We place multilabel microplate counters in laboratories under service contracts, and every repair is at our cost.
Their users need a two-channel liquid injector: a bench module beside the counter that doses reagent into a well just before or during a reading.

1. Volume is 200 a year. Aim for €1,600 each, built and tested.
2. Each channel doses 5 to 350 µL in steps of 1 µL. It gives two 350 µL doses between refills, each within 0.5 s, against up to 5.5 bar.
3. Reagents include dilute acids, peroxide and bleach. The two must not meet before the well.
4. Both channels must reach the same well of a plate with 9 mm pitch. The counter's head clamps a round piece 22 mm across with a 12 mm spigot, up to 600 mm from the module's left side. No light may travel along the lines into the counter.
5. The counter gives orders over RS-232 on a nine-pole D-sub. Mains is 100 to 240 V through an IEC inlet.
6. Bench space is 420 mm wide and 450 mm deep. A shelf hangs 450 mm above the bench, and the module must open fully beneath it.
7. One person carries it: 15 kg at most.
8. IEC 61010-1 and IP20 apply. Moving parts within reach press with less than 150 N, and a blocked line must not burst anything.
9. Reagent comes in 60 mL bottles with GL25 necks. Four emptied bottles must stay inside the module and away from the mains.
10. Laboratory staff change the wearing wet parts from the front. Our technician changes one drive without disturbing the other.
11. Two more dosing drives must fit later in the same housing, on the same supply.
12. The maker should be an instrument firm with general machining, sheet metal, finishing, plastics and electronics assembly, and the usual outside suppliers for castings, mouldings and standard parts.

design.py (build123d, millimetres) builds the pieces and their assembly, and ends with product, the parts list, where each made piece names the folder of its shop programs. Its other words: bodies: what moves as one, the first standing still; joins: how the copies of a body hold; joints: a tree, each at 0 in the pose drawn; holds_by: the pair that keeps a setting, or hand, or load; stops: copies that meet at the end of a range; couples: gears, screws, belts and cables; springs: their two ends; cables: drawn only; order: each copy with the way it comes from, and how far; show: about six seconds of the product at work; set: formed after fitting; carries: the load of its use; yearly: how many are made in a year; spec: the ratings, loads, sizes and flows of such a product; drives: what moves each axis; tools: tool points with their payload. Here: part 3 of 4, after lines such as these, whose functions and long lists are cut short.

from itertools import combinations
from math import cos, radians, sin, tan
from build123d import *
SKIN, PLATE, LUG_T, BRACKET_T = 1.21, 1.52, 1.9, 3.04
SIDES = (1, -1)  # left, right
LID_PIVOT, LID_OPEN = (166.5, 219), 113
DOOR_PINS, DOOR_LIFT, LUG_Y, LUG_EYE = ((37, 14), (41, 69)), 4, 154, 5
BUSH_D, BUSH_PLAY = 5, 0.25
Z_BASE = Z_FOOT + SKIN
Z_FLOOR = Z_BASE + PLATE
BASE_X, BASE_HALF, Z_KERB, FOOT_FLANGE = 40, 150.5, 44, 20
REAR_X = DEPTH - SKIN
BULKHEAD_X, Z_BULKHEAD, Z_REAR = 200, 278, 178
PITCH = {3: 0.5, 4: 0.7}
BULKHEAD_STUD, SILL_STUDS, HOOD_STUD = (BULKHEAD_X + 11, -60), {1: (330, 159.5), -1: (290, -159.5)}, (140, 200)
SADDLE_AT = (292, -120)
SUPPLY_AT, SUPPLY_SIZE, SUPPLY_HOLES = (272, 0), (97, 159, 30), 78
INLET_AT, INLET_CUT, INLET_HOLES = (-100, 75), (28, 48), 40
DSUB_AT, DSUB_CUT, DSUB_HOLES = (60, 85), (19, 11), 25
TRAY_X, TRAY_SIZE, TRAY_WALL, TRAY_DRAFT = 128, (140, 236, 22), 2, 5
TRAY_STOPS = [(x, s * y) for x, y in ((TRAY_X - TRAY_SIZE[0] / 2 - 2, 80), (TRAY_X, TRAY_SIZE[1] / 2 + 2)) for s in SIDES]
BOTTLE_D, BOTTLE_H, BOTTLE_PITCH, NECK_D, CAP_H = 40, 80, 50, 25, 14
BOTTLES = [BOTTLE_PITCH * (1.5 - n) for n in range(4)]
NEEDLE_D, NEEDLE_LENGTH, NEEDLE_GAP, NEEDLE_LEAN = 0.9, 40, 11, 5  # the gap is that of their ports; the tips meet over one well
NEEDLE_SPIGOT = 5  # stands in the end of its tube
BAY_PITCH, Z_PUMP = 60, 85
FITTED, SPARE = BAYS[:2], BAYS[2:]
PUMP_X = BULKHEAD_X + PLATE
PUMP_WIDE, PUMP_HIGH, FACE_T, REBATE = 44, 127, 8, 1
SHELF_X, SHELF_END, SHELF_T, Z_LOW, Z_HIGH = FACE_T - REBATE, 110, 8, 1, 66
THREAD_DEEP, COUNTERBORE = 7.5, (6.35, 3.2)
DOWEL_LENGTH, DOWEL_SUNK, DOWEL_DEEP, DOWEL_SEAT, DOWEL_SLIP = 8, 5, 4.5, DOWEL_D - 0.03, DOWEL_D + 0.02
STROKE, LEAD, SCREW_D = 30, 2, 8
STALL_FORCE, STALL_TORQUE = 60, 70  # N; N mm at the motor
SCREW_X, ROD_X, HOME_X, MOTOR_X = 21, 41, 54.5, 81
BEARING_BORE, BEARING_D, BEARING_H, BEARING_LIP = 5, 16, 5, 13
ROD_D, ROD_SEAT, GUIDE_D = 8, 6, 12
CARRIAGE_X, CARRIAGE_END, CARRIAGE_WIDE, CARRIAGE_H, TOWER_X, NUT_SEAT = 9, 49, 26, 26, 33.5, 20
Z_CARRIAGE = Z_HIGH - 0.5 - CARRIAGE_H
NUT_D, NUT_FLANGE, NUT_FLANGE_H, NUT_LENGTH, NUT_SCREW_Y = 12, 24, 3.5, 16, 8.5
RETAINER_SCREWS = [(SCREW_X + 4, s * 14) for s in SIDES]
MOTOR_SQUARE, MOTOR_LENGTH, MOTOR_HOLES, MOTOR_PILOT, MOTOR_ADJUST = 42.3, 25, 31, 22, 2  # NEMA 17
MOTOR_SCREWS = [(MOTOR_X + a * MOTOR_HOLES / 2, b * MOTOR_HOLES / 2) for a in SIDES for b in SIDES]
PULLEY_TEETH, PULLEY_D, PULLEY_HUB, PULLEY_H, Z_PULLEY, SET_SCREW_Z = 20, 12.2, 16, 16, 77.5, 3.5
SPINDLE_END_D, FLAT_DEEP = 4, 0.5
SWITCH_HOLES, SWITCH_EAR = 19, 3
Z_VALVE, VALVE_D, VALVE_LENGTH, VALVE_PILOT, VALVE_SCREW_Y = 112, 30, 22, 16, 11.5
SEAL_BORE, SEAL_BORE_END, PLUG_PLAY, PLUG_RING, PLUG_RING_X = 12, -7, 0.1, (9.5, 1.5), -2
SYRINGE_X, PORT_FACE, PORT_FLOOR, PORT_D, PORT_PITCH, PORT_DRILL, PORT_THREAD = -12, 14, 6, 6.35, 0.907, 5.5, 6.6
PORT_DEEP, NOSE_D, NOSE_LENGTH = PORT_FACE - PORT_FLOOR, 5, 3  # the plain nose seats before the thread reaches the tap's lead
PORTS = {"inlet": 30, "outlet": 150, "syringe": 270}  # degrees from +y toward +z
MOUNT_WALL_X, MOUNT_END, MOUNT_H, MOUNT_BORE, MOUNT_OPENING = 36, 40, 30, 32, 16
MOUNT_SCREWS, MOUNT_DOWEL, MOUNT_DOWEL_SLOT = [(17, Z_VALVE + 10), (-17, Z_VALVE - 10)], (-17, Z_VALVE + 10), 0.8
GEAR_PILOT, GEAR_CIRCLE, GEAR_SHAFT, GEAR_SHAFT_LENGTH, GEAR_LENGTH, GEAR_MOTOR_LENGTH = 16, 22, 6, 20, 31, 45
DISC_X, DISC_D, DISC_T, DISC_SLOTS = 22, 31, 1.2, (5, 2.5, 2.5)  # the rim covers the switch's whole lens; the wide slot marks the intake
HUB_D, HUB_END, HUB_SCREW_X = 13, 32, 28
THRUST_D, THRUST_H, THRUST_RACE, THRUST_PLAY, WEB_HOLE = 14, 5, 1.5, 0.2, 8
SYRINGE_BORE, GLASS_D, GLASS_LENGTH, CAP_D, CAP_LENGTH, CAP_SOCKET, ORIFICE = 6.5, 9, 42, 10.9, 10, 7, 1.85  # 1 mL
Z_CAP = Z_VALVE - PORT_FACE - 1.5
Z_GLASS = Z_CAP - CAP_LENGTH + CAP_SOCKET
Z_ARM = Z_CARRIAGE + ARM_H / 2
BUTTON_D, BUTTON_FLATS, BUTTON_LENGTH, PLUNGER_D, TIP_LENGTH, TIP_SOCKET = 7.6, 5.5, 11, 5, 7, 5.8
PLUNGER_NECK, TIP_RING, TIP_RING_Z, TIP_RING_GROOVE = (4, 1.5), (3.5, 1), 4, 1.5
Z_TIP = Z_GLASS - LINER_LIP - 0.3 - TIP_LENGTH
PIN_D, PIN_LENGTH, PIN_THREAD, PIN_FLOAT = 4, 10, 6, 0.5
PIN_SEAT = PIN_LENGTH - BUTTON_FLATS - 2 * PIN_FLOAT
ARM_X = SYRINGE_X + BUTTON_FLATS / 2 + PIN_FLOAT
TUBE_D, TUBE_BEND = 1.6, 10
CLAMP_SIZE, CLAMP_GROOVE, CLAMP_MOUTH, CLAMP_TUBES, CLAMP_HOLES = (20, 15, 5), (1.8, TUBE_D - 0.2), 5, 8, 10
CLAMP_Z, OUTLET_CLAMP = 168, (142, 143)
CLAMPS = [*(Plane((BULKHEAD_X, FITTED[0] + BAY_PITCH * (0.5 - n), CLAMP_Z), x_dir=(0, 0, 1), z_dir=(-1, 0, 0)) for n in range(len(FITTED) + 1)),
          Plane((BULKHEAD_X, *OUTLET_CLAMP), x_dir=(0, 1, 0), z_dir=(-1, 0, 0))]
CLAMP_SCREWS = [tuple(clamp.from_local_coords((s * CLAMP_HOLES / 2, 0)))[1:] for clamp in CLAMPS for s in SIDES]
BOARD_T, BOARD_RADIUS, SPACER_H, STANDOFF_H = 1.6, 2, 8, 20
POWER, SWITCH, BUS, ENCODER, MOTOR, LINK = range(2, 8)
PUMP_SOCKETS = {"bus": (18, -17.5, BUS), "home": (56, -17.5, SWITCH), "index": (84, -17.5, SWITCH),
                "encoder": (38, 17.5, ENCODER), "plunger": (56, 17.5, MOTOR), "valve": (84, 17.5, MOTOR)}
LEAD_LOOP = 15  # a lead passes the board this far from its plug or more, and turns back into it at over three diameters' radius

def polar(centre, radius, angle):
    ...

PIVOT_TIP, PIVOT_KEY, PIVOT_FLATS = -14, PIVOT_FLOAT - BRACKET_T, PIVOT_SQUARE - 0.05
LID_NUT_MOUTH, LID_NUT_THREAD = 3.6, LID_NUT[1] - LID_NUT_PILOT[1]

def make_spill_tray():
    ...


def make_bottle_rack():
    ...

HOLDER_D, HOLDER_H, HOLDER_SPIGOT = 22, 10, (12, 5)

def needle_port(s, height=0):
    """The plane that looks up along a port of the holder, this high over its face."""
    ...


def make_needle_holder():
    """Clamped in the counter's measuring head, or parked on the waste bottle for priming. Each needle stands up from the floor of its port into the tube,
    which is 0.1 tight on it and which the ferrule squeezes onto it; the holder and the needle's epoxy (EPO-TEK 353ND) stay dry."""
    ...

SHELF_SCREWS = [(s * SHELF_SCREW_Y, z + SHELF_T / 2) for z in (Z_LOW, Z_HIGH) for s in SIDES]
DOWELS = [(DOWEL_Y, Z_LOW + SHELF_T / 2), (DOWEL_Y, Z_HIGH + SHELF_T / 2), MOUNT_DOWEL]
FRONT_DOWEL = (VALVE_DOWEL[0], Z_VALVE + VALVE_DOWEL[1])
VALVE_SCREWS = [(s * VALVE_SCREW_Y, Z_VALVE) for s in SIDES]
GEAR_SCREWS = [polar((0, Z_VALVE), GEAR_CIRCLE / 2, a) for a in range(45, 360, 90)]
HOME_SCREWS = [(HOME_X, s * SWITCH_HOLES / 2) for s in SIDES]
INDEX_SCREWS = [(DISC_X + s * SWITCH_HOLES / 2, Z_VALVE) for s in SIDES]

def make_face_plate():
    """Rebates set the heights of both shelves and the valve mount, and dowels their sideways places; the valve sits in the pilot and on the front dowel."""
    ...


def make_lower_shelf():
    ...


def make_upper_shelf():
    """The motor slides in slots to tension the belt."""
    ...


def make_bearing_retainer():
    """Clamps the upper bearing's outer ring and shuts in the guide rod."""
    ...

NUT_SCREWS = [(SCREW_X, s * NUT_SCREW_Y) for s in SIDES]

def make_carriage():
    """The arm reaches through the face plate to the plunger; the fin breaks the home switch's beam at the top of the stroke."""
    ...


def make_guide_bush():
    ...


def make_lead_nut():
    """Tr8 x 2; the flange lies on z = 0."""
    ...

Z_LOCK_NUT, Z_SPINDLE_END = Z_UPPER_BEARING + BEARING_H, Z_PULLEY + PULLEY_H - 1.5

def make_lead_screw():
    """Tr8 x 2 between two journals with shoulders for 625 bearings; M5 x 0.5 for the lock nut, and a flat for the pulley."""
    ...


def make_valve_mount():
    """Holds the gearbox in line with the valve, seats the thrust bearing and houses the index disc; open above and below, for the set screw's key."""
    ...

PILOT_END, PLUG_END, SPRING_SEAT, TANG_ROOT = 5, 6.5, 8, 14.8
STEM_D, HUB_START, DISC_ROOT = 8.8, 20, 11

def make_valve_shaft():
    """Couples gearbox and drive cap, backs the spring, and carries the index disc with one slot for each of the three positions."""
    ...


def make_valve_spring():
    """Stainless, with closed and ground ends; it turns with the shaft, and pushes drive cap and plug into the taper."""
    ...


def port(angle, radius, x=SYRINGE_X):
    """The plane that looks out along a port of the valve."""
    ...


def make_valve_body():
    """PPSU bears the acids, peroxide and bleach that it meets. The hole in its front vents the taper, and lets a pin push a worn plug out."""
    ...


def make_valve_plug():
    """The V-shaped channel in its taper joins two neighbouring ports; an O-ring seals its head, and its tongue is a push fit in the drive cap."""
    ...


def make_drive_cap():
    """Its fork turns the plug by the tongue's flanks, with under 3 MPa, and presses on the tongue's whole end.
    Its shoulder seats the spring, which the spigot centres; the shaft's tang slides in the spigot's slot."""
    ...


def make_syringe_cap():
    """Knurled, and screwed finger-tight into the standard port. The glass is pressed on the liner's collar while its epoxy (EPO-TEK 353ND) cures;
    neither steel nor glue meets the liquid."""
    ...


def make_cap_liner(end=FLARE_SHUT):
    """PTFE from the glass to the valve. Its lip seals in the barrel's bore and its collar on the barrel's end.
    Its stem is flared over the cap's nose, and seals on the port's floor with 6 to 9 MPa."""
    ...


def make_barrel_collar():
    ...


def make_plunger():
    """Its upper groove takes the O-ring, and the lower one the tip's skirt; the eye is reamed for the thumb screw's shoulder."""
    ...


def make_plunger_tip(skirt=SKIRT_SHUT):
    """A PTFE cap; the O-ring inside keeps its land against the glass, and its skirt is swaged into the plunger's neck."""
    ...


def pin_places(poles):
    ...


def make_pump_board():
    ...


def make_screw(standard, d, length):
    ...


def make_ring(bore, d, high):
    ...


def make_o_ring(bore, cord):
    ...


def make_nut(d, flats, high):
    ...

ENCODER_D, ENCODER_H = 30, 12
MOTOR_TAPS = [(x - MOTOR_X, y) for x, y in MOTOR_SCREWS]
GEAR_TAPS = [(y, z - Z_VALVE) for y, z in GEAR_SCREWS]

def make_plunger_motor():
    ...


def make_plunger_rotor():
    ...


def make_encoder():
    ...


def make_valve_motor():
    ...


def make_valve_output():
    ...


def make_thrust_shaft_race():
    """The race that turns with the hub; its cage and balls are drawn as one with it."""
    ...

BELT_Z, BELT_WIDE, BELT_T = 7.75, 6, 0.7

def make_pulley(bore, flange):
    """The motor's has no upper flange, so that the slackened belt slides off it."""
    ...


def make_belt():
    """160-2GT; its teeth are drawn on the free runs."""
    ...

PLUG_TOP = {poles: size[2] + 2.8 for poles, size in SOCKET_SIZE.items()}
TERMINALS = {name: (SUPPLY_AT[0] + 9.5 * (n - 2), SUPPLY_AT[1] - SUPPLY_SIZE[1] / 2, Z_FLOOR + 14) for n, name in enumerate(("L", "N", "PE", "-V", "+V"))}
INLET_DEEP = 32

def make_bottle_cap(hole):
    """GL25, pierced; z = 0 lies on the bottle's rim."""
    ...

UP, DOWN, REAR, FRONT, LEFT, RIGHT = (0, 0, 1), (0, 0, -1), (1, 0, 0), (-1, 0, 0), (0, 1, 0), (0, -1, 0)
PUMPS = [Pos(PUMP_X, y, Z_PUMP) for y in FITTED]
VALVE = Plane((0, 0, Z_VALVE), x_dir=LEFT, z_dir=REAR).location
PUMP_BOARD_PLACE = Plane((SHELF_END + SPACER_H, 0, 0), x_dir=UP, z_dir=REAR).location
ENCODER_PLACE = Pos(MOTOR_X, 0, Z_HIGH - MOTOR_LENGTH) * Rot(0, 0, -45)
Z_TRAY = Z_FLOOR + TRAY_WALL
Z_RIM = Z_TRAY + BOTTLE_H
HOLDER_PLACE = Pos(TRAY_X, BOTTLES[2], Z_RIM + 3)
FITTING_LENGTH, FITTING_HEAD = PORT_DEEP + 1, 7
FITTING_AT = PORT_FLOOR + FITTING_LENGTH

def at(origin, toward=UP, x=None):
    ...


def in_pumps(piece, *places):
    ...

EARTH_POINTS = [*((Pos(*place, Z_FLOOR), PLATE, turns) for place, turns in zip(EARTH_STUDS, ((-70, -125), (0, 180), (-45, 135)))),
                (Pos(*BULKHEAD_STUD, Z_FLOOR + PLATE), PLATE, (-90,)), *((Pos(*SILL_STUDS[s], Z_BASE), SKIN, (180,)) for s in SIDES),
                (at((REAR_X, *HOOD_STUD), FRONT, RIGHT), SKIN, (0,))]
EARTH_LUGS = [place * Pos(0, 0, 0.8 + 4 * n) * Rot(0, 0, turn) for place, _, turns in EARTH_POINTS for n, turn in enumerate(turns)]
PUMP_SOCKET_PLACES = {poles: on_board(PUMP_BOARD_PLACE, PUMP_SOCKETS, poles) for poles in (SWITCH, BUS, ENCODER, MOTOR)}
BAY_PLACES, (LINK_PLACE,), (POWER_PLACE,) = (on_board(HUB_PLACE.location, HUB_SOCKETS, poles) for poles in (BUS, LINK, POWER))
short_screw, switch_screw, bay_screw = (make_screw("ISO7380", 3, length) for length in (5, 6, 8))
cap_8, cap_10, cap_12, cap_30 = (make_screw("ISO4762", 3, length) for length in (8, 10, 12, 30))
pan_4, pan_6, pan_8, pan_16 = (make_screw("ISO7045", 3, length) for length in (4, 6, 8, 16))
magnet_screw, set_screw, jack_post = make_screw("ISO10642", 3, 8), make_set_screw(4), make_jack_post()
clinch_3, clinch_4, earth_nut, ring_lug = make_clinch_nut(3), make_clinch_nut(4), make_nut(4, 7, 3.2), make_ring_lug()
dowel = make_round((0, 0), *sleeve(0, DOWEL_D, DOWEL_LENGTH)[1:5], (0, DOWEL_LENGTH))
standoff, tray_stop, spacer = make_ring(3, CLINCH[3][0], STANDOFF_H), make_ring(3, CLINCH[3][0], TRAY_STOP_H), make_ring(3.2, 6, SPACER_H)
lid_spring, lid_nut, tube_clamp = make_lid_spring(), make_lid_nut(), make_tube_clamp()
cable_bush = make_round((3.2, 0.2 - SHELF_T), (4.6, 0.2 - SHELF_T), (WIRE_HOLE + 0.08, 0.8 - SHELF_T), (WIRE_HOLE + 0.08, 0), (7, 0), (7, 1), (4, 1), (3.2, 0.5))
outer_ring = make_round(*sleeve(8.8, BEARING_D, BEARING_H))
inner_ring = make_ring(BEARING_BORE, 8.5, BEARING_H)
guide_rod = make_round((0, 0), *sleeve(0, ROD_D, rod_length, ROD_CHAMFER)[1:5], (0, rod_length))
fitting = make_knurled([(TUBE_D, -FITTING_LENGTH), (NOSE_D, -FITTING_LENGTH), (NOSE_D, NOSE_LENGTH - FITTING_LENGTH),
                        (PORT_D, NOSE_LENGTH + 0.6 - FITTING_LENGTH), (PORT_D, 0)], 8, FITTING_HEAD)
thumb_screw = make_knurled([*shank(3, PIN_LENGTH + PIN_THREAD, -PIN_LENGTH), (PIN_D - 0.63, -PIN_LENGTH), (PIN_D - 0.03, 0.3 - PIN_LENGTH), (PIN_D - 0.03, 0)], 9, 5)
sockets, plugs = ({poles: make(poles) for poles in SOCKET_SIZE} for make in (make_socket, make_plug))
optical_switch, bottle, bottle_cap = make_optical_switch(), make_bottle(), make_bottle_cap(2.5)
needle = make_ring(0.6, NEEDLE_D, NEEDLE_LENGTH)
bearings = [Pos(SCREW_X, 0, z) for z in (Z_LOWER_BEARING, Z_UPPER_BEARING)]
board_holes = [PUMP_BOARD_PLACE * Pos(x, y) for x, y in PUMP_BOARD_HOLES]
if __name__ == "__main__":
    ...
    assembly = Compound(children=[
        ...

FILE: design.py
        *[clamp.location * tube_clamp for clamp in CLAMPS],  # Tube clamp
        *[at((BULKHEAD_X - CLAMP_SIZE[2], y, z), FRONT) * bay_screw for y, z in CLAMP_SCREWS],  # Clamp screw
        *[at((PUMP_X, y, z), REAR) * clinch_3 for y, z in CLAMP_SCREWS],  # Clamp nut
        *[Pos(x, y, Z_BASE) * tray_stop for x, y in TRAY_STOPS],  # Tray stop
        Pos(TRAY_X, 0, Z_FLOOR) * make_spill_tray(),  # Spill tray-1
        Pos(TRAY_X, 0, Z_TRAY) * make_bottle_rack(),  # Bottle rack-1
        *[Pos(TRAY_X, y, Z_TRAY) * bottle for y in BOTTLES[:3]],  # Bottle
        *[Pos(TRAY_X, y, Z_RIM) * bottle_cap for y in BOTTLES[:2]],  # Bottle cap
        Pos(TRAY_X, BOTTLES[2], Z_RIM) * make_bottle_cap(HOLDER_SPIGOT[0] + 0.4),  # Waste cap-1
        HOLDER_PLACE * make_needle_holder(),  # Needle holder-1
        *[HOLDER_PLACE * needle_port(s, NEEDLE_SPIGOT - PORT_DEEP - NEEDLE_LENGTH).location * needle for s in SIDES],  # Needle

        *in_pumps(make_face_plate()),  # Face plate
        *in_pumps(make_lower_shelf()),  # Lower shelf
        *in_pumps(make_upper_shelf()),  # Upper shelf
        *in_pumps(dowel, *(at((SHELF_X - DOWEL_SUNK, y, z), REAR) for y, z in DOWELS), at((DOWEL_SUNK, *FRONT_DOWEL), FRONT)),  # Dowel
        *in_pumps(cap_10, *(at((COUNTERBORE[1], y, z), FRONT) for y, z in SHELF_SCREWS + MOUNT_SCREWS)),  # Frame screw
        *in_pumps(outer_ring, *bearings),  # Bearing outer ring
        *in_pumps(inner_ring, *bearings),  # Bearing inner ring

        *in_pumps(make_bearing_retainer(), Pos(0, 0, Z_LOCK_NUT)),  # Bearing retainer
        *in_pumps(bay_screw, *(Pos(x, y, Z_LOCK_NUT + PLATE) for x, y in RETAINER_SCREWS)),  # Retainer screw
        *in_pumps(guide_rod, Pos(ROD_X, 0, Z_LOW + SHELF_T - ROD_SEAT)),  # Guide rod
        *in_pumps(make_lead_screw(), Pos(SCREW_X, 0)),  # Lead screw
        *in_pumps(make_nut(5, 8, 2.5), Pos(SCREW_X, 0, Z_LOCK_NUT)),  # Lock nut
        *in_pumps(make_carriage(), Pos(0, 0, Z_CARRIAGE)),  # Carriage
        *in_pumps(make_guide_bush(), Pos(ROD_X, 0, Z_CARRIAGE)),  # Guide bush
        *in_pumps(make_lead_nut(), Pos(SCREW_X, 0, Z_CARRIAGE + NUT_SEAT)),  # Lead nut
        *in_pumps(make_screw("ISO7380", 3, 10), *(Pos(x, y, Z_CARRIAGE + NUT_SEAT + NUT_FLANGE_H) for x, y in NUT_SCREWS)),  # Flange nut screw
        *in_pumps(make_plunger_motor(), Pos(MOTOR_X, 0, Z_HIGH)),  # Plunger motor
        *in_pumps(make_plunger_rotor(), Pos(MOTOR_X, 0, Z_HIGH)),  # Plunger rotor
        *in_pumps(make_encoder(), ENCODER_PLACE),  # Encoder
        *in_pumps(cap_12, *(Pos(x, y, Z_HIGH + SHELF_T) for x, y in MOTOR_SCREWS)),  # Motor screw
        *in_pumps(make_pulley(BEARING_BORE, flange=False), Pos(MOTOR_X, 0, Z_PULLEY)),  # Motor pulley
        *in_pumps(make_pulley(SPINDLE_END_D, flange=True), Pos(SCREW_X, 0, Z_PULLEY)),  # Screw pulley
        *in_pumps(set_screw, *(at((x, d / 2 - FLAT_DEEP + 4, Z_PULLEY + SET_SCREW_Z), LEFT) for x, d in ((MOTOR_X, BEARING_BORE), (SCREW_X, SPINDLE_END_D))),
                  Pos(HUB_SCREW_X, 0, Z_VALVE + GEAR_SHAFT / 2 - FLAT_DEEP + 4)),  # Set screw
        *in_pumps(make_belt(), Pos((SCREW_X + MOTOR_X) / 2, 0, Z_PULLEY + BELT_Z)),  # Belt
        *in_pumps(optical_switch, at((HOME_X, 0, Z_HIGH), DOWN, LEFT)),  # Home switch
        *in_pumps(cable_bush, Pos(HOME_X, 0, Z_HIGH + SHELF_T)),  # Cable bush
        *in_pumps(optical_switch, at((DISC_X, PUMP_WIDE / 2, Z_VALVE), RIGHT, REAR)),  # Index switch
        *in_pumps(switch_screw, *(at((x, y, Z_HIGH - SWITCH_EAR), DOWN) for x, y in HOME_SCREWS),
                  *(at((x, PUMP_WIDE / 2, z), LEFT) for x, z in INDEX_SCREWS)),  # Switch screw
        *in_pumps(make_valve_mount()),  # Valve mount
        *in_pumps(make_valve_motor(), at((MOUNT_END, 0, Z_VALVE), FRONT, RIGHT)),  # Valve motor
        *in_pumps(make_valve_output(), at((MOUNT_END, 0, Z_VALVE), FRONT, RIGHT)),  # Valve motor output
        *in_pumps(cap_8, *(at((MOUNT_WALL_X, y, z), FRONT) for y, z in GEAR_SCREWS)),  # Gearbox screw
        *in_pumps(make_ring(GEAR_SHAFT + THRUST_PLAY, THRUST_D, THRUST_RACE), VALVE * Pos(0, 0, HUB_END + THRUST_H - THRUST_RACE)),  # Thrust housing race
        *in_pumps(make_thrust_shaft_race(), VALVE * Pos(0, 0, HUB_END)),  # Thrust shaft race
        *in_pumps(make_valve_shaft(), VALVE),  # Valve shaft
        *in_pumps(make_valve_body(), VALVE),  # Valve body
        *in_pumps(make_valve_plug(), VALVE),  # Valve plug
        *in_pumps(make_o_ring(*PLUG_RING), VALVE * Pos(0, 0, PLUG_RING_X)),  # Plug seal
        *in_pumps(make_drive_cap(), VALVE),  # Drive cap
        *in_pumps(make_valve_spring(), VALVE * Pos(0, 0, SPRING_SEAT)),  # Valve spring
        *in_pumps(cap_30, *(at((-VALVE_LENGTH, y, z), FRONT) for y, z in VALVE_SCREWS)),  # Valve screw
        *in_pumps(fitting, *(VALVE * port(PORTS[name], FITTING_AT).location for name in ("inlet", "outlet"))),  # Tube fitting
        *[HOLDER_PLACE * needle_port(s, FITTING_LENGTH - PORT_DEEP).location * fitting for s in SIDES],  # Tube fitting
        *in_pumps(make_syringe_cap(), Pos(SYRINGE_X, 0, Z_CAP)),  # Syringe cap
        *in_pumps(make_cap_liner(), Pos(SYRINGE_X, 0, Z_CAP)),  # Cap liner
        *in_pumps(make_ring(SYRINGE_BORE, GLASS_D, GLASS_LENGTH), Pos(SYRINGE_X, 0, Z_GLASS - GLASS_LENGTH)),  # Glass barrel
        *in_pumps(make_barrel_collar(), Pos(SYRINGE_X, 0, Z_GLASS - GLASS_LENGTH)),  # Barrel collar
        *in_pumps(make_plunger(), Pos(SYRINGE_X, 0, Z_ARM)),  # Plunger
        *in_pumps(make_plunger_tip(), Pos(SYRINGE_X, 0, Z_TIP)),  # Plunger tip
        *in_pumps(make_o_ring(*TIP_RING), Pos(SYRINGE_X, 0, Z_TIP + TIP_RING_Z)),  # Tip ring
        *in_pumps(thumb_screw, at((ARM_X + PIN_SEAT - PIN_LENGTH, 0, Z_ARM), FRONT)),  # Thumb screw
        *in_pumps(make_pump_board(), PUMP_BOARD_PLACE),  # Pump board
        *in_pumps(spacer, *(hole * Pos(0, 0, -SPACER_H) for hole in board_holes)),  # Board spacer
        *in_pumps(pan_16, *(hole * Pos(0, 0, BOARD_T) for hole in board_holes)),  # Board screw
        *in_pumps(sockets[BUS], *PUMP_SOCKET_PLACES[BUS]),  # Socket
        *[place * sockets[BUS] for place in BAY_PLACES],  # Socket
        *in_pumps(plugs[BUS], *PUMP_SOCKET_PLACES[BUS]),  # Plug
        *[place * plugs[BUS] for place in BAY_PLACES[:2]],  # Plug
        *in_pumps(sockets[SWITCH], *PUMP_SOCKET_PLACES[SWITCH]),  # Switch socket
        *in_pumps(plugs[SWITCH], *PUMP_SOCKET_PLACES[SWITCH]),  # Switch plug
        *in_pumps(sockets[ENCODER], *PUMP_SOCKET_PLACES[ENCODER]),  # Encoder socket
        *in_pumps(plugs[ENCODER], *PUMP_SOCKET_PLACES[ENCODER]),  # Encoder plug
        *in_pumps(sockets[MOTOR], *PUMP_SOCKET_PLACES[MOTOR]),  # Motor socket
        *in_pumps(plugs[MOTOR], *PUMP_SOCKET_PLACES[MOTOR]),  # Motor plug
        LINK_PLACE * sockets[LINK],  # Link socket-1
        LINK_PLACE * plugs[LINK],  # Link plug-1
        POWER_PLACE * sockets[POWER],  # Power socket-1
        POWER_PLACE * plugs[POWER],  # Power plug-1
    ])


# ---------------------------------------------------------------- product

def copies(name, first, last=None):
    return [f"{name}-{n}" for n in range(first, (last or first) + 1)]


def of(pump, name, each=1):
    """The copies of a piece that belong to one pump."""
    return copies(name, (pump - 1) * each + 1, pump * each)


def in_pump(pump, *where):
    return [PUMP_X + where[0], FITTED[pump - 1] + where[1], Z_PUMP + where[2]]


def made(folder, material, finish):
    return {"folder": folder, "material": material, "finish": finish}


def bought(name, finish, grams, material=None, threads=()):
    return {"bought": name, "finish": finish, "grams": grams, **({"material": material} if material else {}), **({"threads": list(threads)} if threads else {})}


def thread(male, d, start, end, pitch=None):
    return {"male": male, "d": d, "pitch": pitch or PITCH[d], "from": list(start), "to": list(end)}


def put(what, way=None, travel=40):
    return {"put": [what] if isinstance(what, str) else what, **({"from": list(way), "travel": travel} if way else {})}


def group(name, *steps):
    return {"group": name, "steps": list(steps)}


def connectors(p, half):
    """The sockets or the plugs of one pump's board."""
    return [copy for kind, each in (("", 1), ("switch ", 2), ("encoder ", 1), ("motor ", 2)) for copy in of(p, (kind + half).capitalize(), each)]


HUB_HEADERS, HUB_PLUGS = [*copies("Socket", 3, 6), "Link socket-1", "Power socket-1"], [*copies("Plug", 3, 4), "Link plug-1", "Power plug-1"]


def pump_steps(p):
    """A pump is built on the bench, without valve and syringe, and goes in behind the bulkhead."""
    one = lambda name: of(p, name)
    outer, inner, set_screws, switch_screws = of(p, "Bearing outer ring", 2), of(p, "Bearing inner ring", 2), of(p, "Set screw", 3), of(p, "Switch screw", 4)
    dowels, frame_screws = of(p, "Dowel", 4), of(p, "Frame screw", 6)
    return [
        group(f"carriage {p}", put(one("Carriage")), put(one("Guide bush"), UP), put(one("Lead nut"), UP), put(of(p, "Flange nut screw", 2), UP),
              {**put(one("Lead screw"), UP, 62), "lead": LEAD, "at": in_pump(p, SCREW_X, 0, 0)}, put([outer[0], inner[0]], DOWN)),
        group(f"upper shelf {p}", put(one("Upper shelf")), put(one("Cable bush"), UP), put(one("Home switch"), DOWN), put(switch_screws[:2], DOWN),
              put(one("Plunger motor") + one("Plunger rotor") + one("Encoder"), DOWN), put(of(p, "Motor screw", 4), UP)),
        group(f"valve drive {p}", put(one("Valve mount")), put(one("Valve motor") + one("Valve motor output"), REAR), put(of(p, "Gearbox screw", 4), FRONT),
              put(one("Thrust housing race") + one("Thrust shaft race"), FRONT),
              put(one("Valve shaft"), FRONT), put(set_screws[2], UP), put(one("Index switch"), LEFT), put(switch_screws[2:], LEFT)),
        group(f"pump board {p}", put(one("Pump board")), put(connectors(p, "socket"), REAR)),
        group(f"face plate {p}", put(one("Face plate")), put(dowels[:3], REAR), put(dowels[3], FRONT)),
        group(f"pump {p}", put(one("Lower shelf")), put(one("Guide rod"), UP), put(f"@carriage {p}", UP, 80),
              put(f"@upper shelf {p}", UP, 70), put(f"@face plate {p}", FRONT), put(frame_screws[:4], FRONT),
              put([outer[1], inner[1]], UP), put(one("Lock nut"), UP), put(one("Bearing retainer"), UP), put(of(p, "Retainer screw", 2), UP),
              put(one("Motor pulley") + one("Screw pulley"), UP), put(set_screws[:2], LEFT),
              {"put": one("Belt"), "in_place": "wound"},  # an endless belt, looped over both pulleys with the motor slid forward
              put(f"@valve drive {p}", REAR, 30), put(frame_screws[4:], FRONT),
              put(of(p, "Board spacer", 4), REAR), put(f"@pump board {p}", REAR), put(of(p, "Board screw", 4), REAR), put(connectors(p, "plug"), REAR)),
        {"put": [f"@pump {p}"], "path": [[26, 0, 0], [0, 0, 200]]},
        put(of(p, "Bay screw", 4), FRONT)]


def syringe_steps(p):
    one, fittings = lambda name: of(p, name), of(p, "Tube fitting", 2)
    return [
        group(f"plunger {p}", put(one("Plunger")), put(one("Tip ring"), UP), put(one("Plunger tip"), UP)),
        group(f"plug {p}", put(one("Valve plug")), put(one("Plug seal"), FRONT), put(one("Drive cap"), REAR)),
        group(f"syringe cap {p}", put(one("Syringe cap")), put(one("Cap liner"), DOWN)),
        group(f"syringe {p}", put(one("Glass barrel")), put(f"@syringe cap {p}", UP), put(one("Barrel collar"), DOWN), put(f"@plunger {p}", DOWN, 60)),
        group(f"valve {p}", put(one("Valve body")), put(f"@plug {p}", REAR), put(f"@syringe {p}", DOWN),
              *(put(fitting, (0, *polar((0, 0), 1, PORTS[name]))) for fitting, name in zip(fittings, ("inlet", "outlet")))),
        put(one("Valve spring"), FRONT), put(f"@valve {p}", FRONT, 60), put(of(p, "Valve screw", 2) + one("Thumb screw"), FRONT)]


def earth_steps(n, way=UP):
    """On earth stud n: a washer, then each lug under a nut of its own."""
    before = sum(len(turns) for _, _, turns in EARTH_POINTS[:n - 1])
    lugs = range(before + 1, before + 1 + len(EARTH_POINTS[n - 1][2]))
    return [put(f"Earth stud-{n}", [-v for v in way], 20), put(f"Earth washer-{n}", way, 20),
            *(put(f"{name}-{k}", way, 20) for k in lugs for name in ("Earth lug", "Earth nut"))]


def side_steps(n, name, way):
    return [group(name, put(f"{name}-1"), put(f"Magnet nut-{n}", REAR), put(f"Magnet-{n}", FRONT), put(f"Magnet screw-{n}", FRONT),
                  *earth_steps(4 + n), *([put("Grommet-1", way)] if n == 1 else [])),
            {"put": [f"@{name}"], "path": [[6, 0, 0], [70 * v for v in way]]}]


def lead(d, finish, *points):
    """A cable from pairs of place and direction; none of them crosses a moving joint."""
    return {"d": d, "finish": finish, "through": [["frame", [round(v, 2) for v in place], [round(v, 3) for v in way]] for place, way in points]}


def pump_leads(p):
    top, side = SHELF_END + SPACER_H + BOARD_T + PLUG_TOP[BUS], PUMP_WIDE / 2 + 2.5

    def to_plug(name, d, *points):
        """Runs on from the last point to the level of the plugs, and turns into its own."""
        z, y = PUMP_SOCKETS[name][0], -PUMP_SOCKETS[name][1]
        _, last_y, last_z = points[-1][0]
        span = Vector(0, y - last_y, z - last_z)
        turn = [((top, last_y, last_z), REAR), ((top + span.length / 2, (y + last_y) / 2, (z + last_z) / 2), tuple(span.normalized())), ((top, y, z), FRONT)]
        return lead(d, "grey rubber" if d < 2.5 else "black rubber", *((in_pump(p, *place), way) for place, way in (*points, *turn)))

    under_plug = lambda name: PUMP_SOCKETS[name][0] - LEAD_LOOP
    encoder = (ENCODER_PLACE * Pos(MOTOR_SQUARE / 2, 0, -ENCODER_H / 2)).position
    motor_z, home_z, valve_x = Z_HIGH - MOTOR_LENGTH + 5, Z_HIGH + SHELF_T + 7.5, MOUNT_END + GEAR_LENGTH + GEAR_MOTOR_LENGTH - 5
    bus, bay = (place * Pos(0, 0, PLUG_TOP[BUS]) for place in (PUMPS[p - 1] * PUMP_SOCKET_PLACES[BUS][0], BAY_PLACES[p - 1]))
    return [
        to_plug("encoder", 2, (tuple(encoder), (1, -1, 0)), ((SHELF_END + 3, -side, under_plug("encoder")), REAR)),
        to_plug("plunger", 2.5, ((MOTOR_X + MOTOR_SQUARE / 2, -16, motor_z), (1, -1, 0)), ((SHELF_END + 7, -side, under_plug("plunger")), REAR)),
        to_plug("valve", 2.5, ((valve_x, -14, Z_VALVE), RIGHT), ((valve_x + side - 14, -side, Z_VALVE), REAR)),
        to_plug("home", 2, ((HOME_X, 0, Z_HIGH), UP), ((HOME_X, 0, Z_HIGH + SHELF_T), UP), ((HOME_X, 7.5, home_z), LEFT), ((HOME_X + 18, side, home_z), REAR)),
        to_plug("index", 2, ((DISC_X, PUMP_WIDE / 2, Z_VALVE), (1, 0.6, 0)), ((DISC_X + 10, side + 1, Z_VALVE), REAR), ((MOUNT_END + 40, 19, Z_VALVE), REAR)),
        lead(3.5, "grey rubber", (bus.position, REAR), (bay.position, DOWN))]


def tubes(p):
    """PTFE tube of 1.6 x 0.8. Both turn down behind the lid's sweep into their clamps. The intake dips into its bottle. The outlet is black, to keep light
    from the counter; it runs behind the barrels to a second clamp, and its free 0.75 m lie in a loop while parked."""
    wall, half, pump_y = BULKHEAD_X - TUBE_D / 2, CLAMP_SIZE[0] / 2, FITTED[p - 1]

    def to_clamp(name, s):
        """From the port on the side s; the outlet bows to the rear, and passes the next pump's intake."""
        y, z = polar((0, 0), 1, PORTS[name])
        out = lambda r, x=0, down=0: in_pump(p, SYRINGE_X + x, y * r + s * z * down, Z_VALVE + z * r - s * y * down)
        groove, end = pump_y + s * (BAY_PITCH + CLAMP_TUBES) / 2, FITTING_AT + FITTING_HEAD
        bend = lambda angle, x: out(end + TUBE_BEND * sin(radians(angle)), x, TUBE_BEND * (1 - cos(radians(angle))))
        return [(out(PORT_FLOOR), (0, y, z)), (out(end), (0, y, z)), (bend(60, -s), (-0.1 * s, y, -z)), (bend(120, 1.5 - 2 * s), (0.3, 0, -1)),
                ((wall, groove, CLAMP_Z + half), DOWN), ((wall, groove, CLAMP_Z - half), DOWN)]

    intake, outlet = to_clamp("inlet", 1), to_clamp("outlet", -1)
    y, shift, run = BOTTLES[p - 1], 4 * (p - 1), OUTLET_CLAMP[1] + SIDES[p - 1] * CLAMP_TUBES / 2
    intake_y, outlet_y, end_y = intake[-1][0][1], outlet[-1][0][1], OUTLET_CLAMP[0] + half
    to_needle = [Plane(HOLDER_PLACE * needle_port(SIDES[p - 1], height - PORT_DEEP).location) for height in (FITTING_LENGTH + FITTING_HEAD + TUBE_BEND, 0)]
    return [
        lead(TUBE_D, "white plastic", *intake, ((wall - 15, intake_y, CLAMP_Z - half - 15), FRONT), ((TRAY_X + 22, y + 22, Z_RIM + 50), (-1, -1, 0)),
             ((TRAY_X, y, Z_RIM + 20), DOWN), ((TRAY_X, y, Z_RIM), DOWN), ((TRAY_X, y, Z_TRAY + 4), DOWN)),
        lead(TUBE_D, "black plastic", *outlet, ((wall, outlet_y + CLAMP_Z - half - run, run), LEFT), ((wall, end_y - 2 * half, run), LEFT), ((wall, end_y, run), LEFT),
             ((wall - 14, end_y + 14, run - 3), (-1, 0, -0.4)), ((110, 148 + shift, 105 - shift), (-1, -0.4, -0.3)), ((70 - shift, 90, 95), RIGHT), ((70 - shift, -100, 95), RIGHT),
             ((120, -140 - shift, 95), REAR), ((165 - shift, -140 - shift, 140), UP), ((135, -95, 180 - shift), (-0.3, 1, 0)),
             *((end.origin, [round(-v, 3) for v in end.z_dir]) for end in to_needle))]


def at_lug(n, way=1):
    """The end of earth lug n, for a wire that leaves it, or with way -1 arrives."""
    end = Plane(EARTH_LUGS[n - 1] * Pos(14, 0, 1.6))
    return end.origin, [round(way * v, 3) for v in end.x_dir]


def earth_straps():
    """From the base to each painted panel round the mains parts; the hood's is long enough to lift it off."""
    def over_kerb(s, lug, *last):
        x, y = SILL_STUDS[s]
        return at_lug(lug), ((x - 28, y, Z_KERB - 4), UP), ((x - 28, y - 16 * s, Z_KERB + 14), (0, -s, 0)), *last

    return [lead(2.4, "green plastic", *points) for points in (
        over_kerb(1, 8, ((304, 122, 40), (0, -0.6, -1)), at_lug(3, -1)),
        over_kerb(-1, 9, ((254, -130, 42), (-0.4, 0.4, -1)), at_lug(5, -1)),
        (at_lug(7), at_lug(6, -1)),
        (at_lug(4), ((240, 126, 55), UP), ((290, 132, 130), REAR), ((340, 135, 90), REAR), ((365, 105, 160), UP), at_lug(10, -1)))]


def supply_leads():
    back, (y, z), low = REAR_X - INLET_DEEP, INLET_AT, Z_FLOOR + 14
    power = [(POWER_PLACE * Pos(x, 0, PLUG_TOP[POWER])).position for x, _ in pin_places(POWER)]
    data = (LINK_PLACE * Pos(0, 0, PLUG_TOP[LINK])).position
    return [
        lead(2.4, "brown plastic", ((back, y - 7, z + 12), FRONT), ((SADDLE_AT[0], SADDLE_AT[1] - 2, low + 1), FRONT), (TERMINALS["L"], LEFT)),
        lead(2.4, "blue plastic", ((back, y + 7, z + 12), FRONT), ((SADDLE_AT[0], SADDLE_AT[1] + 2, low - 2), FRONT), (TERMINALS["N"], LEFT)),
        lead(2.4, "green plastic", at_lug(1), ((342, y, low + 2), (-1, -0.5, 1)), ((back, y, z - 10), REAR)),
        lead(2.4, "green plastic", at_lug(2), ((296, -104, low - 3), FRONT), (TERMINALS["PE"], LEFT)),
        *(lead(2.4, colour, (TERMINALS[pole], RIGHT), ((TERMINALS[pole][0] + 4, -95, low + 14), UP), ((TERMINALS[pole][0] + 22, -72, 63), (1, 1, 0)),
               ((end.X - 12, end.Y - 8, 67), (1, 0.6, 0)), (end, DOWN))
          for pole, colour, end in zip(("+V", "-V"), ("red plastic", "black plastic"), power)),
        lead(3.5, "grey rubber", ((REAR_X - PLATE - 12, *DSUB_AT), FRONT), (data, DOWN))]


WHITE, BLUE, ANODISED, STEEL = "#e8e8e2 paint", "#6b9dc0 paint", "aluminium", "stainless steel"
STEPPER, GEARMOTOR = "NEMA 17 stepper motor 24 V 0.7 A 0.13 Nm with 200-line quadrature encoder", "NEMA 11 stepper motor 24 V 0.67 A 0.095 Nm with 5.18:1 planetary gearbox"
THRUST_BEARING = "thrust ball bearing F6-14M, 6 x 14 x 5"
BOTH = (1, 2)
FASTENERS = {
    "ISO7380 M4x6 A2": ("Sill screw", "Flange screw", "Ledge screw", "Rear screw", "Hood screw"),
    "ISO7380 M3x5 A2": ("Post screw", "Blank screw"), "ISO7380 M3x6 A2": ("Switch screw", "Shield screw"),
    "ISO7380 M3x8 A2": ("Bay screw", "Retainer screw", "Clamp screw"), "ISO7380 M3x10 A2": ("Flange nut screw",),
    "ISO4762 M3x8 A2": ("Gearbox screw",), "ISO4762 M3x10 A2": ("Frame screw",),
    "ISO4762 M3x12 A2": ("Motor screw",), "ISO4762 M3x30 A2": ("Valve screw",),
    "ISO7045 M3x4 A2": ("Supply screw",), "ISO7045 M3x6 A2": ("Standoff screw",),
    "ISO7045 M3x8 A2": ("Door screw", "Inlet screw"), "ISO7045 M3x16 A2": ("Board screw",),
    "ISO10642 M3x8 A2": ("Magnet screw",), "ISO4026 M3x4 A2": ("Set screw",), "ISO2338 3x8 A2": ("Dowel",),
    "ISO4035 M5x0.5": ("Lock nut",), "ISO4032 M4": ("Earth nut",), "ISO7089 M4": ("Earth washer",), "ISO7089 M3": ("Post washer",),
    "STUD M4x12": ("Foot stud", "Earth stud"), "STANDOFF M3x20": ("Standoff",), "STANDOFF M3x12": ("Tray stop",),
    "CLINCH M3": ("Magnet nut", "Inlet nut", "Shield nut", "Clamp nut"), "CLINCH M4": ("Base nut", "Flange nut", "Ledge nut", "Rear nut", "Hood nut"),
    "BEARING 625": ("Bearing outer ring", "Bearing inner ring")}
PULLEY_TAP = lambda bore: [thread(False, 3, (0, PULLEY_HUB / 2, SET_SCREW_Z), (0, bore / 2, SET_SCREW_Z))]
CAP_TAP = [thread(False, NECK_D, (0, 0, 0), (0, 0, 2 - CAP_H), 3)]

product = {
    "name": "Two-channel liquid injector for a multilabel microplate counter",
    "yearly": 200,
    "pieces": {
        "Base": made("base", "galvanised steel DX51D", "zinc steel"),
        "Bulkhead": made("bulkhead", "steel DC01", "black paint"),
        "Ledge tab": made("angle_tab", "steel DC01", "black paint"),
        "Drip shield": made("drip_shield", "stainless steel 304", STEEL),
        "Rear panel": made("rear_panel", "galvanised steel DX51D", "zinc steel"),
        "Left side": made("left_side", "steel DC01", WHITE),
        "Right side": made("right_side", "steel DC01", WHITE),
        "Hood": made("hood", "steel DC01", WHITE),
        "Hood back": made("hood_back", "steel DC01", WHITE),
        "Hinge bracket": made("hinge_bracket", "stainless steel 304", WHITE),
        "Hood tab": made("angle_tab", "steel DC01", WHITE),
        "Door strike": made("angle_tab", "steel DC01", WHITE),
        "Lid rest": made("angle_tab", "steel DC01", BLUE),
        "Lid top": made("lid_top", "steel DC01", BLUE),
        "Lid cheek": made("lid_cheek", "steel DC01", BLUE),
        "Lid pivot": {**made("lid_pivot", "stainless steel 303", STEEL), "threads": [thread(True, 3, (0, 0, PIVOT_TIP), (0, 0, PIVOT_KEY - 3))]},
        "Lid nut": {**made("lid_nut", "stainless steel 303", STEEL), "threads": [thread(False, 3, (0, 0, 0), (0, 0, LID_NUT_THREAD))]},
        "Door band": made("door_band", "steel DC01", WHITE),
        "Door panel": made("door_panel", "steel DC01", WHITE),
        "Door lug": made("door_lug", "steel DC01", WHITE),
        "Door post": made("door_post", "steel DC01", "zinc steel"),
        "Door bush": made("door_bush", "stainless steel 303", STEEL),
        "Finger recess": made("finger_recess", "PA12", "black plastic"),
        "Bay blank": made("bay_blank", "steel DC01", "black paint"),
        "Spill tray": made("spill_tray", "PP", "white plastic"),
        "Bottle rack": made("bottle_rack", "stainless steel 304", STEEL),
        "Tube clamp": made("tube_clamp", "PP", "white plastic"),
        "Needle holder": made("needle_holder", "stainless steel 316", STEEL),
        "Face plate": made("face_plate", "aluminium 6061-T6", ANODISED),
        "Lower shelf": made("lower_shelf", "aluminium 6061-T6", ANODISED),
        "Upper shelf": made("upper_shelf", "aluminium 6061-T6", ANODISED),
        "Bearing retainer": made("bearing_retainer", "stainless steel 304", STEEL),
        "Carriage": made("carriage", "aluminium 6061-T6", ANODISED),
        "Guide bush": made("guide_bush", "phosphor bronze", "bronze"),
        "Lead nut": made("lead_nut", "acetal (POM)", "white plastic"),
        "Lead screw": made("lead_screw", "stainless steel 303", STEEL),
        "Valve mount": made("valve_mount", "aluminium 6061-T6", ANODISED),
        "Valve shaft": made("valve_shaft", "aluminium 6061-T6", ANODISED),
        "Valve body": made("valve_body", "PPSU", "white plastic"),
        "Valve plug": made("valve_plug", "PTFE", "white plastic"),
        "Drive cap": made("drive_cap", "stainless steel 303", STEEL),
        "Valve spring": made("valve_spring", "stainless steel 304", STEEL),
        "Syringe cap": made("syringe_cap", "stainless steel 316", STEEL),
        "Cap liner": {**made("cap_liner", "PTFE", "white plastic"), "set": True},
        "Barrel collar": made("barrel_collar", "stainless steel 316", STEEL),
        "Plunger": made("plunger", "stainless steel 316", STEEL),
        "Plunger tip": {**made("plunger_tip", "PTFE", "white plastic"), "set": True},
        "Pump board": made("pump_board", "FR4", "green"),
        "Distribution board": made("distribution_board", "FR4", "green"),
        **{name: {"bought": size} for size, names in FASTENERS.items() for name in names},
        **{name: {"bought": f"ORING {bore}x{cord}", "material": "rubber FKM", "finish": "black rubber"}
           for name, (bore, cord) in (("Plug seal", PLUG_RING), ("Tip ring", TIP_RING))},
        "Plunger motor": bought(STEPPER, "blackened steel", 160, threads=[thread(False, 3, (x, y, 0), (x, y, -4.5)) for x, y in MOTOR_TAPS]),
        "Plunger rotor": bought(STEPPER, "steel", 9),
        "Encoder": bought(STEPPER, "black plastic", 15),
        # All four motors stand dry behind the bulkhead
        "Valve motor": bought(GEARMOTOR, "blackened steel", 238, threads=[thread(False, 3, (x, y, 0), (x, y, -6)) for x, y in GEAR_TAPS]),
        "Valve motor output": bought(GEARMOTOR, "steel", 7),
        "Thrust housing race": bought(THRUST_BEARING, "steel", 1.3),
        "Thrust shaft race": bought(THRUST_BEARING, "steel", 2),
        "Motor pulley": bought("toothed pulley GT2, 20 teeth, bore 5, without flange", "aluminium", 6, "aluminium 6061-T6", PULLEY_TAP(BEARING_BORE)),
        "Screw pulley": bought("toothed pulley GT2, 20 teeth, bore 4", "aluminium", 6, "aluminium 6061-T6", PULLEY_TAP(SPINDLE_END_D)),
        "Belt": bought("toothed belt 160-2GT-6", "black rubber", 1.5, "rubber CR"),
        "Guide rod": bought("hardened and ground shaft 8 h6 x 71", "steel", 28, "hardened shaft steel"),
        "Home switch": bought("slotted optical switch 5 V with lead, gap 3.2", "black plastic", 3),
        "Index switch": bought("slotted optical switch 5 V with lead, gap 3.2", "black plastic", 3),
        "Glass barrel": bought("precision-bore borosilicate tube 9 x 6.5 x 42", "clear", 3, "glass"),
        "Tube fitting": bought("flangeless fitting 1/4-28 UNF with ferrule, for 1.6 tube", "white plastic", 0.6, "PP",
                               [thread(True, PORT_D, (0, 0, 0), (0, 0, NOSE_LENGTH - FITTING_LENGTH), PORT_PITCH)]),
        "Thumb screw": bought("knurled shoulder screw 4 x 10 with M3 thread, stainless", STEEL, 4, "stainless steel 303",
                              [thread(True, 3, (0, 0, -PIN_LENGTH), (0, 0, -PIN_LENGTH - PIN_THREAD))]),
        "Needle": bought("blunt cannula 20G x 40", STEEL, 0.1, "stainless steel 316"),
        "Bottle": bought("reagent bottle 60 mL, GL25", "clear", 50, "glass", [thread(True, NECK_D, (0, 0, BOTTLE_H), (0, 0, BOTTLE_H - CAP_H + 1), 3)]),
        "Bottle cap": bought("screw cap GL25, pierced 2.5", "blue plastic", 4, "PP", CAP_TAP),
        "Waste cap": bought("screw cap GL25 with aperture", "red plastic", 4, "PP", CAP_TAP),
        "Power supply": bought("enclosed power supply 100-240 V to 24 V 6.5 A 156 W, with overload and heat cut-out", "aluminium", 480,
                               threads=[thread(False, 3, (0, s * SUPPLY_HOLES / 2, 0), (0, s * SUPPLY_HOLES / 2, 4)) for s in SIDES]),
        "Mains inlet": bought("IEC C14 inlet 250 V with two-pole switch and fuse T2.5A", "black plastic", 35),

        "Data socket": bought("D-sub 9 panel socket", "steel", 8, threads=[thread(False, 3, (s * DSUB_HOLES / 2, 0, 0), (s * DSUB_HOLES / 2, 0, -4)) for s in SIDES]),
        "Jack post": bought("D-sub jack post M3x6", "nickel", 1, "brass C360", [thread(True, 3, (0, 0, 0), (0, 0, -6))]),
        "Earth lug": bought("crimp ring terminal M4", "tin", 1, "copper"),
        **{(kind + half).capitalize(): bought(name, "white plastic", 0.5)
           for kind, poles in (("switch ", SWITCH), ("", BUS), ("encoder ", ENCODER), ("motor ", MOTOR), ("link ", LINK))
           for half, name in (("socket", f"JST B{poles}B-XH-A header 3 A"), ("plug", f"JST XHP-{poles} plug 3 A"))},
        "Power socket": bought("JST B2P-VH header 10 A", "white plastic", 1),
        "Power plug": bought("JST VHR-2N plug 10 A", "white plastic", 1),
        "Board spacer": bought("spacer 6 x 3.2 x 8", "brass", 1.4, "brass C360"),
        "Magnet": bought("countersunk ferrite pot magnet 16 x 4.5, 14 N", "zinc steel", 4),
        "Lid washer": bought("phenolic friction washer 4.1 x 9 x 1.6", "grey plastic", 0.1, "phenolic laminate"),
        "Lid shim": bought("phenolic friction washer 4.1 x 7 x 0.4", "grey plastic", 0.01, "phenolic laminate"),
        "Lid spring": bought("disc spring stack, 8 x DIN 6796 M3 stainless, 740 N/mm", STEEL, 1.1, "stainless spring steel 301"),
        # The foot and the shim washer above it are drawn as one
        "Foot": bought("rubber foot 20 x 20 with M4 insert and shim washer", "black rubber", 10, "rubber NR", [thread(False, 4, (0, 0, Z_BASE - 1), (0, 0, Z_BASE - 12))]),
        "Buffer": bought("push-in rubber buffer 10 x 1.5", "black rubber", 0.3, "rubber EPDM"),
        "Wire saddle": bought("self-adhesive wire saddle 10 x 17", "white plastic", 1, "PA6"),
        "Cable bush": bought("push-in cable grommet 3.2 x 5 x 8", "black rubber", 0.2, "TPE"),
        "Grommet": bought("rubber grommet 25 x 32", "black rubber", 3, "rubber EPDM"),
    },
    "bodies": {
        "frame": ["Base-1"],
        "lid": ["Lid top-1", *copies("Lid cheek", 1, 2), *copies("Lid rest", 1, 2), *copies("Buffer", 1, 2), *copies("Lid washer", 1, 2), *copies("Lid shim", 1, 2)],
        "door": ["Door band-1", "Door panel-1", "Finger recess-1", *copies("Door lug", 1, 2), *copies("Door strike", 1, 2)],
        **{name: members for p in BOTH for name, members in {
            f"carriage {p}": [f"{name}-{p}" for name in ("Carriage", "Guide bush", "Lead nut", "Plunger", "Plunger tip", "Tip ring", "Thumb screw")] + of(p, "Flange nut screw", 2),
            f"lead screw {p}": [f"Lead screw-{p}", f"Lock nut-{p}", f"Screw pulley-{p}", of(p, "Set screw", 3)[1], *of(p, "Bearing inner ring", 2)],
            f"rotor {p}": [f"Plunger rotor-{p}", f"Motor pulley-{p}", of(p, "Set screw", 3)[0]],
            f"valve rotor {p}": [f"{name}-{p}" for name in ("Valve motor output", "Thrust shaft race", "Valve shaft", "Valve spring", "Drive cap", "Valve plug", "Plug seal")] + [of(p, "Set screw", 3)[2]]}.items()},
    },
    "joins": [
        # TIG seams on hood back, lid cheeks, door panel and lugs; spot welds on brackets and tabs
        *([a, b, "weld"] for b, some in {"Hood-1": ["Hood back-1", *copies("Hinge bracket", 1, 2), *copies("Hood tab", 1, 2)], "Lid top-1": copies("Lid cheek", 1, 2),
                                         "Lid cheek-1": ["Lid rest-1"], "Lid cheek-2": ["Lid rest-2"], "Door panel-1": copies("Door lug", 1, 2), "Bulkhead-1": copies("Ledge tab", 1, 2),
                                         "Door band-1": ["Door panel-1", *copies("Door lug", 1, 2), *copies("Door strike", 1, 2)]}.items() for a in some),
        *([a, b, "press"] for b, some in {"Base-1": [*copies("Base nut", 1, 6), *copies("Foot stud", 1, 4), *copies("Earth stud", 1, 3), *copies("Standoff", 1, 6),
                                                     *copies("Tray stop", 1, 4)],
                                          "Bulkhead-1": [*copies("Flange nut", 1, 3), *copies("Clamp nut", 1, 8), "Earth stud-4"], "Drip shield-1": copies("Shield nut", 1, 2),
                                          "Ledge tab-1": ["Ledge nut-1"], "Ledge tab-2": ["Ledge nut-2"],
                                          "Rear panel-1": [*copies("Flange nut", 4, 6), *copies("Rear nut", 1, 6), *copies("Inlet nut", 1, 2)],
                                          "Left side-1": ["Magnet nut-1", "Earth stud-5"], "Right side-1": ["Magnet nut-2", "Earth stud-6"],
                                          "Hood back-1": ["Earth stud-7"], "Hood tab-1": ["Hood nut-1"], "Hood tab-2": ["Hood nut-2"]}.items() for a in some),
        ["Finger recess-1", "Door band-1", "glue"], ["Wire saddle-1", "Base-1", "glue"],
        *([f"Needle-{n}", "Needle holder-1", "glue"] for n in BOTH), ["Grommet-1", "Left side-1", "snap"],
        *([f"Buffer-{n}", f"Lid rest-{n}", "snap"] for n in BOTH), *([f"{name}-{n}", f"Lid cheek-{n}", "glue"] for name in ("Lid washer", "Lid shim") for n in BOTH),
        ["Spill tray-1", "Base-1", "rests"], ["Bottle rack-1", "Spill tray-1", "rests"], ["Needle holder-1", "Waste cap-1", "rests"],
        *([bottle, "Spill tray-1", "rests"] for bottle in copies("Bottle", 1, 3)),
        *([socket, "Distribution board-1", "solder"] for socket in HUB_HEADERS),
        # The plugs are held by their contacts and a friction lock, the power plug by a latch
        *([plug, plug.replace("Plug", "Socket").replace("plug", "socket"), "press"] for plug in (*connectors(1, "plug"), *connectors(2, "plug"), *HUB_PLUGS)),
        # Door screws, the lid's nuts, the lead screws' lock nuts, set screws and earth nuts also take a removable threadlocker, which isn't listed
        *(join for p in BOTH for join in (
            *([socket, f"Pump board-{p}", "solder"] for socket in connectors(p, "socket")),
            *([dowel, f"Face plate-{p}", "press"] for dowel in of(p, "Dowel", 4)),
            *([ring, f"Lead screw-{p}", "press"] for ring in of(p, "Bearing inner ring", 2)),
            [f"Guide rod-{p}", f"Lower shelf-{p}", "press"], [f"Guide bush-{p}", f"Carriage-{p}", "press"], [f"Plunger tip-{p}", f"Plunger-{p}", "stake"],
            [f"Cable bush-{p}", f"Upper shelf-{p}", "press"], [f"Cap liner-{p}", f"Syringe cap-{p}", "stake"],
            [f"Glass barrel-{p}", f"Syringe cap-{p}", "glue"], [f"Barrel collar-{p}", f"Glass barrel-{p}", "glue"])),
    ],
    "joints": [
        {"name": "lid", "type": "hinge", "on": "frame", "moves": "lid", "at": [LID_PIVOT[0], 0, LID_PIVOT[1]], "axis": LEFT, "range": [0, LID_OPEN],
         "holds_by": ["Lid washer-1", "Hinge bracket-1"]},
        # The door's lift on its pins; with the lid up it then comes off forward
        {"name": "door", "type": "slide", "on": "frame", "moves": "door", "at": [DOOR_PINS[0][0], 0, DOOR_PINS[0][1]], "axis": UP, "range": [0, DOOR_LIFT + BUSH_PLAY],
         "holds_by": ["Magnet-1", "Door strike-1"]},
        *(joint for p in BOTH for joint in (
            {"name": f"plunger {p}", "type": "slide", "on": "frame", "moves": f"carriage {p}", "at": in_pump(p, ROD_X, 0, Z_CARRIAGE), "axis": UP, "range": [-STROKE, 0]},
            {"name": f"lead screw {p}", "type": "hinge", "on": "frame", "moves": f"lead screw {p}", "at": in_pump(p, SCREW_X, 0, Z_HIGH), "axis": UP},
            {"name": f"rotor {p}", "type": "hinge", "on": "frame", "moves": f"rotor {p}", "at": in_pump(p, MOTOR_X, 0, Z_HIGH), "axis": UP},
            # 0 intake, 120 dispense, 240 bypass
            {"name": f"valve {p}", "type": "hinge", "on": "frame", "moves": f"valve rotor {p}", "at": in_pump(p, 0, 0, Z_VALVE), "axis": FRONT, "range": [0, 240]})),
    ],
    "stops": [{"joint": "lid", "at": 0, "between": ["Buffer-1", "Left side-1"]}, {"joint": "lid", "at": LID_OPEN, "between": ["Lid top-1", "Hood-1"]},
              {"joint": "door", "at": 0, "between": ["Door lug-1", "Door bush-1"]}, {"joint": "door", "at": DOOR_LIFT + BUSH_PLAY, "between": ["Door lug-1", "Door bush-2"]}],
    "springs": [{"copy": f"Valve spring-{p}", "from": [f"valve rotor {p}", in_pump(p, HUB_START, 0, Z_VALVE)], "to": [f"valve rotor {p}", in_pump(p, SPRING_SEAT, 0, Z_VALVE)]}
                for p in BOTH],
    "couples": [couple for p in BOTH for couple in (
        {"follows": f"lead screw {p}", "drive": f"plunger {p}", "ratio": -360 / LEAD, "between": [f"Lead screw-{p}", f"Lead nut-{p}"]},
        {"follows": f"rotor {p}", "drive": f"lead screw {p}", "between": [f"Motor pulley-{p}", f"Screw pulley-{p}"], "belt": f"Belt-{p}"})],
    # The plunger's force is that of its trimmed current, which the motor bears for good; at its full 0.7 A it would stall at about 120 N
    "drives": [drive for p in BOTH for drive in (
        {"joint": f"plunger {p}", "by": [f"Plunger motor-{p}", f"Plunger rotor-{p}"], "rated": STALL_FORCE, "peak": STALL_FORCE, "speed": 25},
        {"joint": f"valve {p}", "by": [f"Valve motor-{p}", f"Valve motor output-{p}"], "rated": 0.33, "peak": 0.44, "speed": 480})],
    "tools": [{"on": f"Plunger tip-{p}", "at": in_pump(p, SYRINGE_X, 0, Z_TIP + TIP_LENGTH), "payload_kg": 0.001} for p in BOTH],
    # Mains, 100 to 240 V, 2.5 A: inlet, fuse and two-pole switch (which cuts all drives), brown and blue wires to the supply; earth to its stud and on to the supply
    # Earth: straps from the base to bulkhead, both sides and hood; lid and door lie before the earthed bulkhead, where there is no wiring
    # 24 V, 6.5 A: supply, red and black wires, distribution board; a 2 A fuse and a bus cable (24 V, 0 V, RS-485) for each bay, 1.3 A at most
    # 5 V, 0.5 A: a converter on each board, for its logic, encoder and optical switches
    # Plunger motor (0.47 A at most) and valve motor (0.67 A): a TMC2226 each on the pump's board, black leads; they have no brakes
    # Encoder, home switch and index switch: inputs of the pump's ATmega328P, grey leads
    # RS-232 from the counter: D-sub, grey lead, MAX232, inverter and MAX485 on the distribution board
    "cables": [*supply_leads(), *earth_straps(), *(cable for p in BOTH for cable in (*pump_leads(p), *tubes(p)))],
